**Background**

Builders and repairers of conveyors, fans and farm machines run plain drawn shafts through frame walls that are rarely square to each other. They need a square four-bolt flange bearing unit for a 30 mm shaft. It must bolt to existing holes and arrive greased.

**Goals**

- Carry 2 kN radial load with 0.4 kN thrust either way at 1,500 rpm for 8,000 hours. Survive 5 kN radial shocks from any side.
- Accept 4° of shaft misalignment at fitting, and take fresh grease at up to 2°.
- Lock to the shaft with ordinary hand tools. The shaft gets no keyway, flat or thread. It turns one way in service.
- Let the user replace the worn parts from dealers' stock and keep the rest.
- Keep out dust, chaff and splashed water, in air from -15 to +50 °C.

**Constraints**

- Mounting: ISO 3228 square flange, size 206. Four M10 bolts sit on an 83 mm square, and their 20 mm washers must lie flat.
- Shaft: 30 mm, tolerance h6 to h9.
- Greasing: M6 x 1 nipple to DIN 71412, supplied by the user, at up to 2 bar.
- Room: 120 mm square on the wall. The machine's guard leaves 50 mm in front of the mounting face.
- Mass: 1.3 kg at most.
- Volume: 50,000 a year.
- Manufacturing cost: 8 euros at most.
- Maker: a bearing works. It has no furnace for soft annealing, so steel must arrive ready to machine. Behind an inner shoulder its lathes reach only with a straight, flat-ended blade.

## Design

**What the shaft asks of the bearing**

The life target is 8,000 × 60 × 1,500 = 720 million turns. One row of nine 9.525 mm balls on a 46 mm circle has a dynamic rating of about 1.3 × 59.9 × 9^(2/3) × 9.525^1.8 = 19.5 kN. A thrust of a fifth of the radial load doesn't raise the equivalent load, so life is (19.5/2)³ = 927 million turns, or 10,300 hours. The static rating is about 11.2 kN, against shocks of 5 kN.

Nine balls are as many as can be loaded. With the inner ring pushed aside, nine touching balls span 8 × 23.9° = 191°, so the outer ring must spring about 0.2 mm oval as the inner is centred. Ten would span 215°.

**Four degrees of tilt**

A deep-groove bearing in a plain bore tolerates only a fraction of a degree. A two-row self-aligning bearing takes 2 to 3°, still short of the brief, and needs a second row of balls. I give the outer ring a spherical outside, 62 mm across, and let it swivel in the housing. That is the ISO 9628 size 206 insert, so dealers stock the replacement.

The seat narrows toward both faces, so the ring can't simply be pushed in. A split housing would need a machined joint and screws. Instead, two loading slots, 22 mm wide, open on the front. The 18 mm wide ring enters edgewise and is swung through 90°. The slot floors lie 1 mm behind the ball plane, so the centres of ring and seat can meet. The price is a seat without its front half at two places.

**A housing that fits between the washers**

The bolt centres lie 58.7 mm from the axis, so the washers begin at 48.7 mm, or at 47.7 mm with a bolt 1 mm off centre in its 12 mm hole. The boss is 88 mm across at its foot, and its 4 mm blend ends at a radius of about 46.6 mm. A 7 mm blend would end at 48.6 mm, 0.9 mm under the shifted washer. The price is a sharper corner, which weakens the boss's foot. The 108 mm flange keeps the washers flat at the outer edges too.

Machining the housing from steel would start with a block of 108 × 108 × 27 mm, or 2.5 kg, for a whole unit of 1.1 kg. At 8 euros that is out. Aluminium would cast well, but 50 K of warming opens its seat by about 0.036 mm against a steel ring, and the fit is only 0.005 mm tight. Cast iron expands nearly as steel does. It is sand cast with 2° of draft, and the slots stay as cast. A hollow back, 6 mm deep, takes off about 80 g and evens the walls.

A flat blade can't finish a sphere, so the seat is turned roughly to shape and then honed to 61.995 mm and paired with its ring. The estimated swivel torque is 12 N m: a bar moves the ring, and seal drag doesn't.

**Gripping a shaft nobody may cut**

- **Tapered sleeve.** It needs a larger bearing with a 72 mm sphere. With the same walls, the boss's blend would run 3 mm under the washers.
- **Set screws in the inner ring.** These would save the collar. But the ring would have to be longer to hold them, and their threads would lie in steel hardened to 61 HRC, which a firmly driven screw can crack.
- **Eccentric collar.** The ring ends in a cam 0.8 mm off centre, and the collar has a recess equally off centre. Turning the collar pinches opposite sides of the shaft. I take this one.

The recess has 1.1 mm of radial play, so the cones touch after 2 × asin(1.1/1.6) = 87°. Play in the bores adds a little, up to about 98° in all on the loosest h9 shaft. The wedge angle is then near 2°, well under the friction angle, so the lock holds itself.

At a friction of 0.15, a collar tapped to 15 N m presses on the shaft with 15/(0.018 × 0.18 + 0.015 × 0.15) = 2.7 kN. Two contact lines then hold 2 × 0.15 × 2.7 = 0.8 kN of thrust. Both cones are widest inside the collar, so they hook together. A set screw keeps the collar from turning back. The collar is 47 mm across, so its wall of (47 − 30)/2 = 8.5 mm buries the 8 mm screw. A 44.5 mm collar would save about 20 g, but the screw would stand about 0.5 mm proud and could catch a sleeve with the guard off.

The collar overlaps the cam by 4 mm, so the unit ends 44.8 mm from the wall. End to end it would reach 48.8 mm, leaving the guard 1.2 mm, and nothing at 4° of tilt.

**Grease in, dirt out**

The port leads to a groove round the seat, and two 1.5 mm holes take the grease through the outer ring. The groove lies 5 mm behind the ball plane, which leaves 3 mm of land behind each slot. At 2° of tilt a hole moves 31 × sin 2° = 1.1 mm and still overlaps the 2 mm groove. It closes just past 3°.

A bare steel shield would drag less but let splashes in. Each side therefore has a rubber lip bonded to a steel cover. The lip is 0.5 mm tight on its 40 mm land and leans outward, so surplus grease lifts it. At an estimated 0.1 N/mm and a friction of 0.3, two lips drag 2 × 12.6 × 0.3 × 0.020 = 0.15 N m, or 24 W at 1,500 rpm.

**How 50,000 a year are made**

Both rings are 100Cr6, turned from bearing tube that arrives soft, then hardened to 61 HRC, ground and honed. Forged blanks would need the anneal this works lacks. The cage is moulded in PA6-GF30 and snaps over the balls in one push. The covers are stamped from DC01 strip and the rubber is cured onto them. The collar is C45, turned from cold-drawn tube and left unhardened.

Balls and the M8 x 1 set screw are bought. A moulded LDPE plug keeps the port clean until the user fits a nipple.

**Order of assembly**

1. Lay the inner ring in the outer ring, push it aside, feed in nine balls, centre it and space them.
2. Snap in the cage, grease, and crimp both covers into the outer ring.
3. Slide the insert edgewise into the slots and swing it home.
4. Hook the collar over the cam, start its set screw, and push in the plug.

**Check against the brief**

- **Life:** met by calculation, 10,300 hours.
- **5 kN shock:** met by the bearing, at 11.2 kN static. The housing, loaded straight toward a slot, is to be tested.
- **Thrust:** the lock holds 0.8 kN by estimate; to be tested.
- **Misalignment:** met, 5° at fitting: the ring's back edge then reaches a radius of 31 × cos(16.9° + 5°) = 28.8 mm, inside the 29.5 mm throat. At 2° the grease holes still lie about 0.7 mm over the groove, but flow at 2 bar isn't shown. The pressure lost through that gap must be worked out, with cold grease too.
- **Plain shaft, hand tools:** met with spanner, hex key, hammer and punch.
- **Replaceable parts:** met for the size 206 fit. Whether the grease holes of another maker's insert meet the groove is to be tested. A new insert isn't paired with the seat, so it may sit slightly loose. Any load over about 60 N still holds it (0.1 × 60 N × 31 mm = 0.19 N m, against 0.15 N m of drag).
- **Mounting and nipple:** bolt square and thread met. Flat washers are met too: even with a bolt 1 mm off centre toward the boss, the washer clears the blend by 47.7 − 46.6 = 1.1 mm.
- **Room:** met, 108 mm square and 44.8 mm deep, or about 46 mm with the insert tilted by 4°.
- **Mass:** met, 1.1 kg.
- **Sealing and temperature:** to be tested, since the lips make heat.
- **Cost:** not costed, so the 8 euros aren't shown; material, bought parts and machine time must be added up before release. The iron casting, as-cast slots, tube-turned rings and stamped covers serve it.

Two weak spots remain. The unit has no axial float, so two of them on a long shaft load each other as it warms. This stays open: the buyer must say how long the shafts are and how far they warm above the frame, and the added thrust must then be checked against the bearing and the lock. A reversing shaft relies on the set screw.

Also open:

- **4 mm blend:** holds up release, until the housing has passed its shock test with it.

design.py (build123d, millimetres) builds the pieces and their assembly, and ends with product, the parts list, where each made piece names the folder of its shop programs. Its other words: bodies: what moves as one, the first standing still; joins: how the copies of a body hold; joints: a tree, each at 0 in the pose drawn; after: joints that move first; holds_by: the pair that keeps a setting, or hand, or load; stops: copies that meet at the end of a range; couples: gears, screws, belts and cables; order: each copy with the way it comes from, and how far; show: about six seconds of the product at work; stands: false if it is held, hung or bolted down; mounted: what a wall, door or bench holds; set: formed after fitting; comes_out: pulls right out; hosted: borne by the machine named in part_of; planet: wheels on a carrier; part_of: the larger machine; in_place: wound, tied or threaded where it sits; yearly: how many are made in a year; spec: the ratings, loads, sizes and flows of such a product; turn: leaves its place by turning; fills: oil, gas, sand, potting or vacuum in a vessel, not drawn.

FILE: design.py
"""Square four-bolt flange bearing unit, size 206, with an eccentric locking collar."""
import math

from build123d import *


# Housing: z = 0 is the mounting face
SIDE, CORNER_R = 108, 13
FLANGE_T, EDGE_R = 10, 1.5
DRAFT = 2
BOLT_SQUARE, BOLT_HOLE = 83, 12  # UCF 206 flange, for M10 bolts
HEIGHT = 27
BOSS_D, BOSS_FOOT_D = 73, 88
BLEND_R, RIM_R = 4, 0.5  # the blend ends short of the M10 washers, even with a bolt off centre in its hole
BALL_PLANE = 18
SPHERE_D = 62  # ISO 9628 insert, size 206
SEAT_GRIP = 0.005  # a J7 seat, honed and paired with its ring, which then swivels at 5 to 20 N m and doesn't spin
MOUTH_D = 63  # 45 degree lead-in to the seat
THROAT_D = 59  # behind the seat
SLOT_W, SLOT_D, SLOT_R = 22, 66, 3
SLOT_FLOOR, SLOT_FLOOR_R = 17, 2  # just behind the ball plane
RELIEF_D, RELIEF_DEPTH, RELIEF_DRAFT, RELIEF_R = 80, 6, 25, 3  # hollow back
GREASE_Z = -5  # from the ball plane to the groove and the ring's holes, behind the slots
GROOVE_W, GROOVE_D = 2, 64.2  # leaves the seat a land of 3 behind each slot
PAD_X, PAD_W, PAD_SLOPE = 38, 15, 30
PAD_R, PAD_BLEND_R = 1, 2
PORT_Z = 21
PORT_THREAD, PORT_DEPTH = 6, 7.5  # M6 x 1 for a DIN 71412 grease nipple
PORT_DRILL, PORT_L = 5, 15  # through to the groove

# Insert: z = 0 is the ball plane
BORE = 30  # ISO 9628, for an h6 to h9 shaft
BALLS, BALL_D, PITCH_D = 9, 9.525, 46
RACE_R = 4.95  # 0.52 of the ball
RADIAL_PLAY = 0.03  # the seat takes about 0.003 of it
OUTER_W = 18
SHOULDER_D = 52
COVER_D, COVER_LEAD = 56, 0.25  # seal seat and its lead-in
CRIMP_D, CRIMP_Z, CRIMP_W = 56.6, 6.5, 0.6  # groove for the cover's foot
GREASE_HOLE = 1.5
INNER_L = 23.8  # flush with the outer ring at the back
LAND_D, LAND_BREAK = 40, 0.3  # the lips pass over both edges
CAM_D, CAM_L, CAM_CONE, CAM_OFFSET = 36.5, 4.5, 10, 0.8
BREAK, ROOT_R = 0.5, 0.5  # broken edges and turned roots

CAGE_W, CAGE_BACK, CAGE_WEB, CAGE_TIP, CAGE_DRAFT = 3.4, -5.8, -3, 2.2, 1
POCKET_D, POCKET_MOUTH = 9.7, 9.3  # the mouth snaps over the ball
PRONG_FOOT_D, PRONG_TIP_D, PRONG_ROOT_R = 11.5, 11.2, 1

# Seal: z = 0 is the ball plane
SHEET = 0.46
BEAD_D, BEAD_R = 54.5, 0.8
DISH_D, DISH_DEPTH, DISH_SLOPE = 51, 0.7, 45
COVER_HOLE = 42
KNEE_Z, FOOT_FLARE = 7.3, 65  # the crimped foot and its lean from the axis
BLANK_Z, BLANK_FLARE = 6.2, 30  # before fitting, the foot and the rubber's rim reach further and the foot leans less
RUBBER_T, RUBBER_RIM_D = 1.3, 51
LIP_D, LIP_Z, LIP_LEAN, LIP_T, LIP_FLAT = 39.5, 7.6, 50, 0.8, 0.3  # free, before the land spreads it

# Collar: z = 0 is the face toward the bearing
COLLAR_D, COLLAR_W, COLLAR_CHAMFER = 47, 16, 1  # thick enough to bury the set screw
COLLAR_BORE = 30.1  # slides on the shaft after plating
RECESS_DEPTH, CAM_PLAY = 4, 1.1  # the play is used up in about a quarter turn
SCREW_Z, SCREW_ANGLE = 10, 66
SCREW_D, SCREW_PITCH, SCREW_L, SCREW_CHAMFER = 8, 1, 8, 0.6  # ISO 4029 form, with the fine thread M8 x 1
SCREW_KEY, SOCKET_DEPTH, CUP_D, CUP_DEPTH = 4, 3, 5, 1.3
PUNCH_D = 6
PUNCH_DEPTH, DRILL_POINT = 4, 118

# Plug: z = 0 is the underside of the head
PLUG_D, PLUG_T, PLUG_R = 12, 1.3, 0.5
PLUG_DISH_D, PLUG_DISH = 9.5, 0.2
PLUG_SHANK, PLUG_L, PLUG_BORE, PLUG_DRAFT = 5.3, 9.5, 3, 0.6  # tight in the port's core hole
RIBS, RIB_D, RIB_R, RIB_PITCH = 3, 5.5, 0.6, 2  # rings that catch in the port's thread

ON_FLOOR = (Align.CENTER, Align.CENTER, Align.MIN)
HANGING = (Align.CENTER, Align.CENTER, Align.MAX)


def tan(degrees):
    return math.tan(math.radians(degrees))


def circles(builder, diameter):
    return builder.edges().filter_by(GeomType.CIRCLE).filter_by(lambda edge: abs(2 * edge.radius - diameter) < 0.001)


SEAT_R = (SPHERE_D - SEAT_GRIP) / 2
FACE_Z = OUTER_W / 2
CAM_TIP_Z = INNER_L - FACE_Z
OUTER_RACE = (PITCH_D + BALL_D + RADIAL_PLAY / 2) / 2 - RACE_R  # radii at which the grooves have their centres
INNER_RACE = (PITCH_D - BALL_D - RADIAL_PLAY / 2) / 2 + RACE_R
DISH_Z = FACE_Z - DISH_DEPTH
RECESS_D = CAM_D + 2 * CAM_PLAY
LOCK_ANGLE = math.degrees(2 * math.asin(CAM_PLAY / (2 * CAM_OFFSET)))  # from offsets in line to cones touching
PORT = Plane((PAD_X + (HEIGHT - PORT_Z) * tan(PAD_SLOPE), 0, PORT_Z), x_dir=(0, 1, 0), z_dir=(1, 0, tan(PAD_SLOPE)))
SCREW_HOLE = Plane((COLLAR_D / 2, 0, SCREW_Z), z_dir=(1, 0, 0))
PUNCH_HOLE = Plane((0, -COLLAR_D / 2, SCREW_Z), z_dir=(0, -1, 0))


def housing_body():
    """The housing before its seat and holes are cut."""
    with BuildPart() as body:
        with BuildSketch():
            RectangleRounded(SIDE, SIDE, CORNER_R)
        extrude(amount=FLANGE_T, taper=DRAFT)
        fillet(body.edges().group_by(Axis.Z)[-1], EDGE_R)
        # Boss
        with Locations(Pos(0, 0, FLANGE_T) * Rot(0, 0, 180)):
            Cone(BOSS_FOOT_D / 2, BOSS_D / 2, HEIGHT - FLANGE_T, align=ON_FLOOR)
        fillet(circles(body, BOSS_FOOT_D), BLEND_R)
        # Pad for the grease port
        for z in (FLANGE_T - 1, HEIGHT):
            with BuildSketch(Plane.XY.offset(z)):
                Rectangle(PAD_X + (HEIGHT - z) * tan(PAD_SLOPE), PAD_W + 2 * (HEIGHT - z) * tan(DRAFT), align=(Align.MIN, Align.CENTER))
                fillet(vertices().group_by(Axis.X)[-1], PAD_R)
        loft()
        fillet(body.edges(Select.NEW).filter_by(lambda edge: edge.center().Z < HEIGHT - RIM_R), PAD_BLEND_R)
        fillet(body.faces().sort_by(Axis.Z)[-1].edges(), RIM_R)
        # Two loading slots
        with BuildSketch(Plane.XY.offset(HEIGHT)):
            Circle(SLOT_D / 2)
            Rectangle(SLOT_W, SIDE, mode=Mode.INTERSECT)
            fillet(vertices(), SLOT_R)
        extrude(amount=SLOT_FLOOR - HEIGHT, taper=DRAFT, mode=Mode.SUBTRACT)
        fillet(body.edges().filter_by_position(Axis.Z, SLOT_FLOOR, SLOT_FLOOR), SLOT_FLOOR_R)
        # Hollow back
        Cone(RELIEF_D / 2, RELIEF_D / 2 - RELIEF_DEPTH * tan(RELIEF_DRAFT), RELIEF_DEPTH, align=ON_FLOOR, mode=Mode.SUBTRACT)
        fillet(body.edges().filter_by_position(Axis.Z, RELIEF_DEPTH, RELIEF_DEPTH), RELIEF_R)
    return body.part


def make_housing():
    with BuildPart() as housing:
        add(housing_body())
        # Spherical seat, its lead-in and its grease groove
        Hole(THROAT_D / 2)
        with Locations((0, 0, BALL_PLANE)):
            Sphere(SEAT_R, mode=Mode.SUBTRACT)
        with Locations((0, 0, HEIGHT)):
            Cone(THROAT_D / 2, MOUTH_D / 2, (MOUTH_D - THROAT_D) / 2, align=HANGING, mode=Mode.SUBTRACT)
        with Locations((0, 0, BALL_PLANE + GREASE_Z)):
            Cylinder(GROOVE_D / 2, GROOVE_W, mode=Mode.SUBTRACT)
        # Bolt holes and grease port
        with GridLocations(BOLT_SQUARE, BOLT_SQUARE, 2, 2):
            Hole(BOLT_HOLE / 2)
        with Locations(PORT):
            Hole(PORT_THREAD / 2, PORT_DEPTH)
            Hole(PORT_DRILL / 2, PORT_L)
    return housing.part


def make_outer_ring():
    """A slice of a sphere, with the raceway, two seal seats and two grease holes."""
    with BuildPart() as ring:
        with BuildSketch(Plane.XZ):
            Circle(SPHERE_D / 2)
            with Locations((SHOULDER_D / 2, 0)):
                Rectangle(SPHERE_D, OUTER_W, align=(Align.MIN, Align.CENTER), mode=Mode.INTERSECT)
            fillet(vertices().filter_by(lambda corner: corner.X > COVER_D / 2 and abs(corner.Y) > 1), BREAK)
            with Locations((OUTER_RACE, 0)):
                Circle(RACE_R, mode=Mode.SUBTRACT)
            with PolarLocations(CRIMP_Z, 2, start_angle=90):
                Rectangle(FACE_Z, COVER_D, align=(Align.MIN, Align.CENTER), mode=Mode.SUBTRACT)
                Rectangle(CRIMP_W, CRIMP_D, align=(Align.MIN, Align.CENTER), mode=Mode.SUBTRACT)
        revolve(axis=Axis.Z)
        chamfer(circles(ring, COVER_D).filter_by(lambda edge: abs(edge.center().Z) > FACE_Z - COVER_LEAD), COVER_LEAD)
        with PolarLocations(SPHERE_D / 2, 2), Locations(Pos(0, 0, GREASE_Z) * Rot(0, 90, 0)):
            Hole(GREASE_HOLE / 2, SPHERE_D - SHOULDER_D)
    return ring.part


def make_inner_ring():
    """It ends in an off-centre cam that is widest at its tip."""
    root = CAM_D - 2 * CAM_L * tan(CAM_CONE)
    with BuildPart() as ring:
        with Locations((0, 0, -FACE_Z)):
            Cylinder(LAND_D / 2, INNER_L - CAM_L, align=ON_FLOOR)
        with Locations((-CAM_OFFSET, 0, CAM_TIP_Z)):
            Cone(root / 2, CAM_D / 2, CAM_L, align=HANGING)
        fillet(circles(ring, root), ROOT_R)
        Hole(BORE / 2)
        chamfer(circles(ring, BORE) + circles(ring, CAM_D), BREAK)
        chamfer(circles(ring, LAND_D), LAND_BREAK)
        Torus(INNER_RACE, RACE_R, mode=Mode.SUBTRACT)
    return ring.part


def make_ball():
    with BuildPart() as ball:
        Sphere(BALL_D / 2)
    return ball.part


def make_cage():
    """A crown: a closed back ring, and two prongs that snap over each ball."""
    with BuildPart() as cage:
        with Locations((0, 0, CAGE_BACK)):
            Cylinder(PITCH_D / 2 + PRONG_FOOT_D, CAGE_WEB - CAGE_BACK, align=ON_FLOOR)
        with Locations((0, 0, CAGE_WEB)), PolarLocations(PITCH_D / 2, BALLS):
            Cone(PRONG_FOOT_D / 2, PRONG_TIP_D / 2, CAGE_TIP - CAGE_WEB, align=ON_FLOOR)
        fillet(circles(cage, PRONG_FOOT_D), PRONG_ROOT_R)
        with BuildSketch(Plane.XZ):
            with Locations((PITCH_D / 2, CAGE_BACK)):
                Trapezoid(CAGE_W, CAGE_TIP - CAGE_BACK, 90 - CAGE_DRAFT, align=(Align.CENTER, Align.MIN))
        revolve(axis=Axis.Z, mode=Mode.INTERSECT)
        with PolarLocations(PITCH_D / 2, BALLS):
            Sphere(POCKET_D / 2, mode=Mode.SUBTRACT)
            Cylinder(POCKET_MOUTH / 2, BALL_D, align=ON_FLOOR, mode=Mode.SUBTRACT)
    return cage.part


def cover_corners(flare, end):
    """The middle of the cover's sheet, from its hole over the bead and down the foot."""
    wall, crest, floor = (BEAD_D - SHEET) / 2, FACE_Z - SHEET / 2, DISH_Z - SHEET / 2
    return [(COVER_HOLE / 2, floor), (DISH_D / 2, floor), (DISH_D / 2 + DISH_DEPTH / tan(DISH_SLOPE), crest), (wall, crest),
            (wall, KNEE_Z), (wall + (KNEE_Z - end) * tan(flare), end)]


def make_seal_cover(fitted=True):
    """A dished ring with a bead and a flared foot. A die pushes it down: the foot slides outward on the seat's floor and wedges in the ring's groove."""
    flare, sole = (FOOT_FLARE, CRIMP_Z) if fitted else (BLANK_FLARE, BLANK_Z)
    with BuildPart() as cover:
        with BuildSketch(Plane.XZ):
            with BuildLine():
                FilletPolyline(*cover_corners(flare, sole - SHEET), radius=BEAD_R - SHEET / 2)
            trace(line_width=SHEET)
            with Locations((0, sole)):
                Rectangle(CRIMP_D, FACE_Z, align=(Align.CENTER, Align.MIN), mode=Mode.INTERSECT)
        revolve(axis=Axis.Z)
    return cover.part


def make_lip_seal():
    """As moulded: bonded to the whole inside of the cover and keyed into its bead. The crimp clamps its rim on the seat's floor, which locks and seals it.
    The lip leans outward, so that it bends lightly on the land and surplus grease lifts it."""
    hole, tip, lean = COVER_HOLE / 2, LIP_D / 2, tan(LIP_LEAN)
    low, top = DISH_Z - SHEET - RUBBER_T, LIP_Z + LIP_T * math.hypot(1, lean)
    with BuildPart() as seal:
        with BuildSketch(Plane.XZ):
            with BuildLine():
                sheet = FilletPolyline(*cover_corners(BLANK_FLARE, BLANK_Z), radius=BEAD_R - SHEET / 2)
                Polyline(sheet @ 0, (hole, top - (hole - tip) * lean), (tip + LIP_FLAT, top - LIP_FLAT * lean), (tip, LIP_Z + LIP_FLAT), (tip, LIP_Z),
                         (tip + (LIP_Z - low) / lean, low), (RUBBER_RIM_D / 2, low), (SHOULDER_D / 2, BLANK_Z), sheet @ 1)
            make_face()
        revolve(axis=Axis.Z)
        add(make_seal_cover(fitted=False), mode=Mode.SUBTRACT)
    return seal.part


def make_collar():
    """The undercut recess lies off centre, away from the screw."""
    with BuildPart() as collar:
        Cylinder(COLLAR_D / 2, COLLAR_W, align=ON_FLOOR)
        chamfer(collar.edges().sort_by(Axis.Z)[-1], COLLAR_CHAMFER)
        chamfer(circles(collar, COLLAR_D).sort_by(Axis.Z)[0], BREAK)
        with Locations((-CAM_OFFSET, 0, 0)):
            Cone(RECESS_D / 2 - RECESS_DEPTH * tan(CAM_CONE), RECESS_D / 2, RECESS_DEPTH, align=ON_FLOOR, mode=Mode.SUBTRACT)
        fillet(circles(collar, RECESS_D), ROOT_R)
        Hole(COLLAR_BORE / 2)
        chamfer(circles(collar, COLLAR_BORE), BREAK)
        with Locations(SCREW_HOLE):
            Hole(SCREW_D / 2, COLLAR_D / 2)
        with Locations(PUNCH_HOLE):
            Hole(PUNCH_D / 2, PUNCH_DEPTH)
        with Locations(PUNCH_HOLE.offset(-PUNCH_DEPTH)):
            Cone(0, PUNCH_D / 2, PUNCH_D / 2 / tan(DRILL_POINT / 2), align=HANGING, mode=Mode.SUBTRACT)
    return collar.part


def make_set_screw():
    """Cup point; z = 0 is the top face."""
    with BuildPart() as screw:
        Cylinder(SCREW_D / 2, SCREW_L, align=HANGING)
        chamfer(screw.edges().sort_by(Axis.Z)[0], (SCREW_D - CUP_D) / 2)
        chamfer(screw.edges().sort_by(Axis.Z)[-1], SCREW_CHAMFER)
        with Locations((0, 0, -SCREW_L)):
            Cone(CUP_D / 2 - 0.2, 0, CUP_DEPTH, align=ON_FLOOR, mode=Mode.SUBTRACT)
        with BuildSketch():
            RegularPolygon(SCREW_KEY / 2, 6, major_radius=False)
        extrude(amount=-SOCKET_DEPTH, mode=Mode.SUBTRACT)
    return screw.part


def make_port_plug():
    """It keeps the port clean until a grease nipple takes its place."""
    with BuildPart() as plug:
        Cylinder(PLUG_D / 2, PLUG_T, align=ON_FLOOR)
        fillet(plug.edges().sort_by(Axis.Z)[-1], PLUG_R)
        with Locations((0, 0, PLUG_T)):
            Cone(PLUG_DISH_D / 2 - 2 * PLUG_DISH, PLUG_DISH_D / 2, PLUG_DISH, align=HANGING, mode=Mode.SUBTRACT)
        Cone(PLUG_SHANK / 2 - PLUG_L * tan(PLUG_DRAFT), PLUG_SHANK / 2, PLUG_L, align=HANGING)
        chamfer(plug.edges().sort_by(Axis.Z)[0], BREAK)
        with Locations(*[(0, 0, -RIB_PITCH * (k + 1)) for k in range(RIBS)]):
            Torus(RIB_D / 2 - RIB_R, RIB_R)
        Cone(PLUG_BORE / 2, PLUG_BORE / 2 - PLUG_L * tan(PLUG_DRAFT), PLUG_L, align=HANGING, mode=Mode.SUBTRACT)
    return plug.part


WALL = Location((0, 0, SIDE / 2), (90, 0, 0))
INSERT = WALL * Pos(0, 0, BALL_PLANE)
COLLAR = INSERT * Pos(0, 0, CAM_TIP_Z - RECESS_DEPTH) * Rot(0, 0, SCREW_ANGLE)
SCREW = COLLAR * SCREW_HOLE.offset(SCREW_L - (COLLAR_D - BORE) / 2).location
PLUG = WALL * PORT.location

if __name__ == "__main__":
    ball, cover, seal = make_ball(), make_seal_cover(), make_lip_seal()
    assembly = Compound(children=[
        WALL * make_housing(),  # Housing-1
        INSERT * make_outer_ring(),  # Outer ring-1
        INSERT * Rot(0, 0, SCREW_ANGLE + LOCK_ANGLE) * make_inner_ring(),  # Inner ring-1
        *[INSERT * place * ball for place in PolarLocations(PITCH_D / 2, BALLS)],  # Ball
        INSERT * make_cage(),  # Cage-1
        *[INSERT * Rot(0, turn, 0) * cover for turn in (0, 180)],  # Seal cover
        *[INSERT * Rot(0, turn, 0) * seal for turn in (0, 180)],  # Lip seal
        COLLAR * make_collar(),  # Collar-1
        SCREW * make_set_screw(),  # Set screw-1
        PLUG * make_port_plug(),  # Port plug-1
    ])

CENTRE, OUT, BACK = list(INSERT.position), [0, -1, 0], [0, 1, 0]
SCREW_WAY, PLUG_WAY = list(Plane(SCREW).z_dir), list(Plane(PLUG).z_dir)
BALL_COPIES = [f"Ball-{k + 1}" for k in range(BALLS)]
SWIVEL = 5  # misalignment that the mounted unit takes up; 2 if it is regreased in service
BITE = 0.25  # the set screw goes on this far into the shaft
CRESCENT = (SHOULDER_D - LAND_D) / 2 - 0.5  # the inner ring is pushed aside by this to take the balls


def ball_step(k):
    """Each ball enters where the crescent is widest, on +x, and is run round to its place."""
    # In the factory all nine go in first, the outer ring springs 0.2 oval as the inner is centred, and then they are spaced
    angle = (180 - 360 * k / BALLS) % 360 - 180
    return {"put": [BALL_COPIES[k]], "turn": {"at": CENTRE, "axis": OUT, "angle": angle}, "aside": {"Inner ring-1": [-CRESCENT, 0, 0]},
            "path": [[(SHOULDER_D - PITCH_D - BALL_D) / 2 - 0.2, 0, 0], [0, -INNER_L, 0]]}


product = {
    "name": "Square flange bearing unit with eccentric collar, 30 mm bore",
    "yearly": 50000,
    "part_of": "conveyor",
    "stands": False,
    "mounted": ["Housing-1"],
    "pieces": {
        "Housing": {"folder": "housing", "material": "cast iron", "finish": "#4c4c51 paint"},
        "Outer ring": {"folder": "outer_ring", "material": "bearing steel 100Cr6", "finish": "bright steel"},
        "Inner ring": {"folder": "inner_ring", "material": "bearing steel 100Cr6", "finish": "bright steel"},
        "Ball": {"bought": f"BALL {BALL_D}"},
        "Cage": {"folder": "cage", "material": "PA6-GF30", "finish": "black plastic"},
        "Seal cover": {"folder": "seal_cover", "material": "steel DC01", "finish": "zinc steel", "set": True},
        "Lip seal": {"folder": "lip_seal", "material": "rubber NBR", "finish": "black rubber"},
        "Collar": {"folder": "collar", "material": "steel C45", "finish": "zinc steel"},
        "Set screw": {"bought": "cup point set screw ISO 4029 M8 x 1, 8 long, 45H", "material": "steel", "finish": "zinc steel", "grams": 2,
                      "threads": [{"male": True, "d": SCREW_D, "pitch": SCREW_PITCH, "from": [0, 0, 0], "to": [0, 0, -SCREW_L]}]},
        "Port plug": {"folder": "port_plug", "material": "LDPE", "finish": "#3f8259 plastic"},
    },
    "bodies": {
        "housing": ["Housing-1", "Port plug-1"],
        "outer": ["Outer ring-1", "Seal cover-1", "Seal cover-2", "Lip seal-1", "Lip seal-2"],
        "inner": ["Inner ring-1"],
        "cage": ["Cage-1"],
        **{ball.lower(): [ball] for ball in BALL_COPIES},
        "collar": ["Collar-1"],
        "screw": ["Set screw-1"],
    },
    "joins": [
        ["Port plug-1", "Housing-1", "press"],
        *[[f"Seal cover-{k}", "Outer ring-1", "crimp"] for k in (1, 2)],
        *[[f"Lip seal-{k}", f"Seal cover-{k}", "overmould"] for k in (1, 2)],
        *[["Cage-1", ball, "snap"] for ball in BALL_COPIES],  # the balls still turn in their pockets, and the cage carries no load
    ],
    "joints": [
        {"name": "align", "type": "ball", "on": "housing", "moves": "outer", "at": CENTRE, "axis": OUT, "range": [-SWIVEL, SWIVEL], "holds_by": ["Outer ring-1", "Housing-1"]},
        {"name": "shaft", "type": "hinge", "on": "outer", "moves": "inner", "at": CENTRE, "axis": OUT},
        {"name": "orbit", "type": "hinge", "on": "outer", "moves": "cage", "at": CENTRE, "axis": OUT},
        *[{"name": f"roll {k + 1}", "type": "hinge", "on": "cage", "moves": BALL_COPIES[k].lower(), "at": list((INSERT * place).position), "axis": OUT}
          for k, place in enumerate(PolarLocations(PITCH_D / 2, BALLS))],
        # The cam wedges only with the machine's shaft in both bores; without it the collar hangs loose on the cam
        {"name": "lock", "type": "hinge", "on": "inner", "moves": "collar", "at": list(COLLAR.position), "axis": OUT, "range": [0, 2 * LOCK_ANGLE],
         "hosted": True, "after": {"screw": 360}, "holds_by": ["Collar-1", "Inner ring-1"]},
        # The machine's shaft stops the screw
        {"name": "screw", "type": "screw", "on": "collar", "moves": "screw", "at": list(SCREW.position), "axis": SCREW_WAY, "pitch": SCREW_PITCH,
         "range": [-360 * BITE / SCREW_PITCH, 360 * (COLLAR_D - BORE) / 2 / SCREW_PITCH], "comes_out": True},
    ],
    "stops": [{"joint": "lock", "at": at, "between": ["Collar-1", "Inner ring-1"]} for at in (0, 2 * LOCK_ANGLE)],
    "couples": [
        {"follows": "orbit", "drive": "shaft", "ratio": (1 - BALL_D / PITCH_D) / 2, "between": ["Ball-1", "Outer ring-1"], "friction": True, "planet": True},
        *[{"follows": f"roll {k + 1}", "drive": "shaft", "ratio": (BALL_D / PITCH_D - PITCH_D / BALL_D) / 2, "between": [ball, "Inner ring-1"],
           "friction": True, "planet": True} for k, ball in enumerate(BALL_COPIES)],
    ],
    "order": [
        # The lip is moulded in place on its cover
        *[{"group": f"seal {k}", "steps": [{"put": [f"Seal cover-{k}"]}, {"put": [f"Lip seal-{k}"], "in_place": "poured"}]} for k in (1, 2)],
        {"group": "insert", "steps": [
            {"put": ["Outer ring-1"]},
            {"put": ["Inner ring-1"], "from": OUT, "travel": 30},
            *[ball_step(k) for k in sorted(range(BALLS), key=lambda k: abs(k - BALLS / 2))],
            {"put": ["Cage-1"], "from": BACK, "travel": 20},
            {"put": ["@seal 1"], "from": OUT, "travel": 20},
            {"put": ["@seal 2"], "from": BACK, "travel": 20},
        ]},
        {"put": ["Housing-1"]},
        {"put": ["@insert"], "turn": {"at": CENTRE, "axis": [0, 0, 1], "angle": 90}, "from": OUT, "travel": 50},
        {"put": ["Collar-1"], "turn": {"at": CENTRE, "axis": OUT, "angle": LOCK_ANGLE}, "from": OUT, "travel": 20},
        {"put": ["Set screw-1"], "from": SCREW_WAY, "travel": 15},
        {"put": ["Port plug-1"], "from": PLUG_WAY, "travel": 15},
    ],
    "fills": [{"in": "Outer ring-1", "of": "lithium grease", "litres": 0.003}],
    "spec": {
        "size": [SIDE, BALL_PLANE + CAM_TIP_Z - RECESS_DEPTH + COLLAR_W, SIDE],
        "grams": 1100,
        "mates": [["Housing-1", "UCF 206"], ["Housing-1", f"M{PORT_THREAD}"]],
        "loads": [{"on": "Inner ring-1", "newtons": 11200, "way": [0, 0, -1], "at": CENTRE},  # static rating
                  {"on": "Inner ring-1", "newtons": 2200, "way": BACK, "at": CENTRE},  # thrust, a fifth of it
                  {"joint": "lock", "newton_metres": 15}],  # the collar, tapped firm
        # From behind the plug, where a nipple would deliver, to the balls; the surplus leaves under the lips
        "flows": [{"of": "grease", "bar": 2, "in": list((PLUG * Pos(0, 0, -PLUG_L - 1)).position), "out": list((INSERT * Pos(-PITCH_D / 2, 0, 0)).position), "bore": GREASE_HOLE}],
    },
    "show": [
        {"move": {"screw": 360}, "seconds": 0.5},
        {"move": {"lock": LOCK_ANGLE}, "seconds": 0.6},
        {"move": {"lock": 0}, "seconds": 0.6},
        {"move": {"screw": 0}, "seconds": 0.5},
        {"move": {"align.tilt": 5}, "seconds": 0.4},
        {"move": {"align.tilt": 0}, "seconds": 0.4},
        {"move": {"shaft": -1080}, "seconds": 3, "steady": True},  # the way the collar tightens
    ],
}
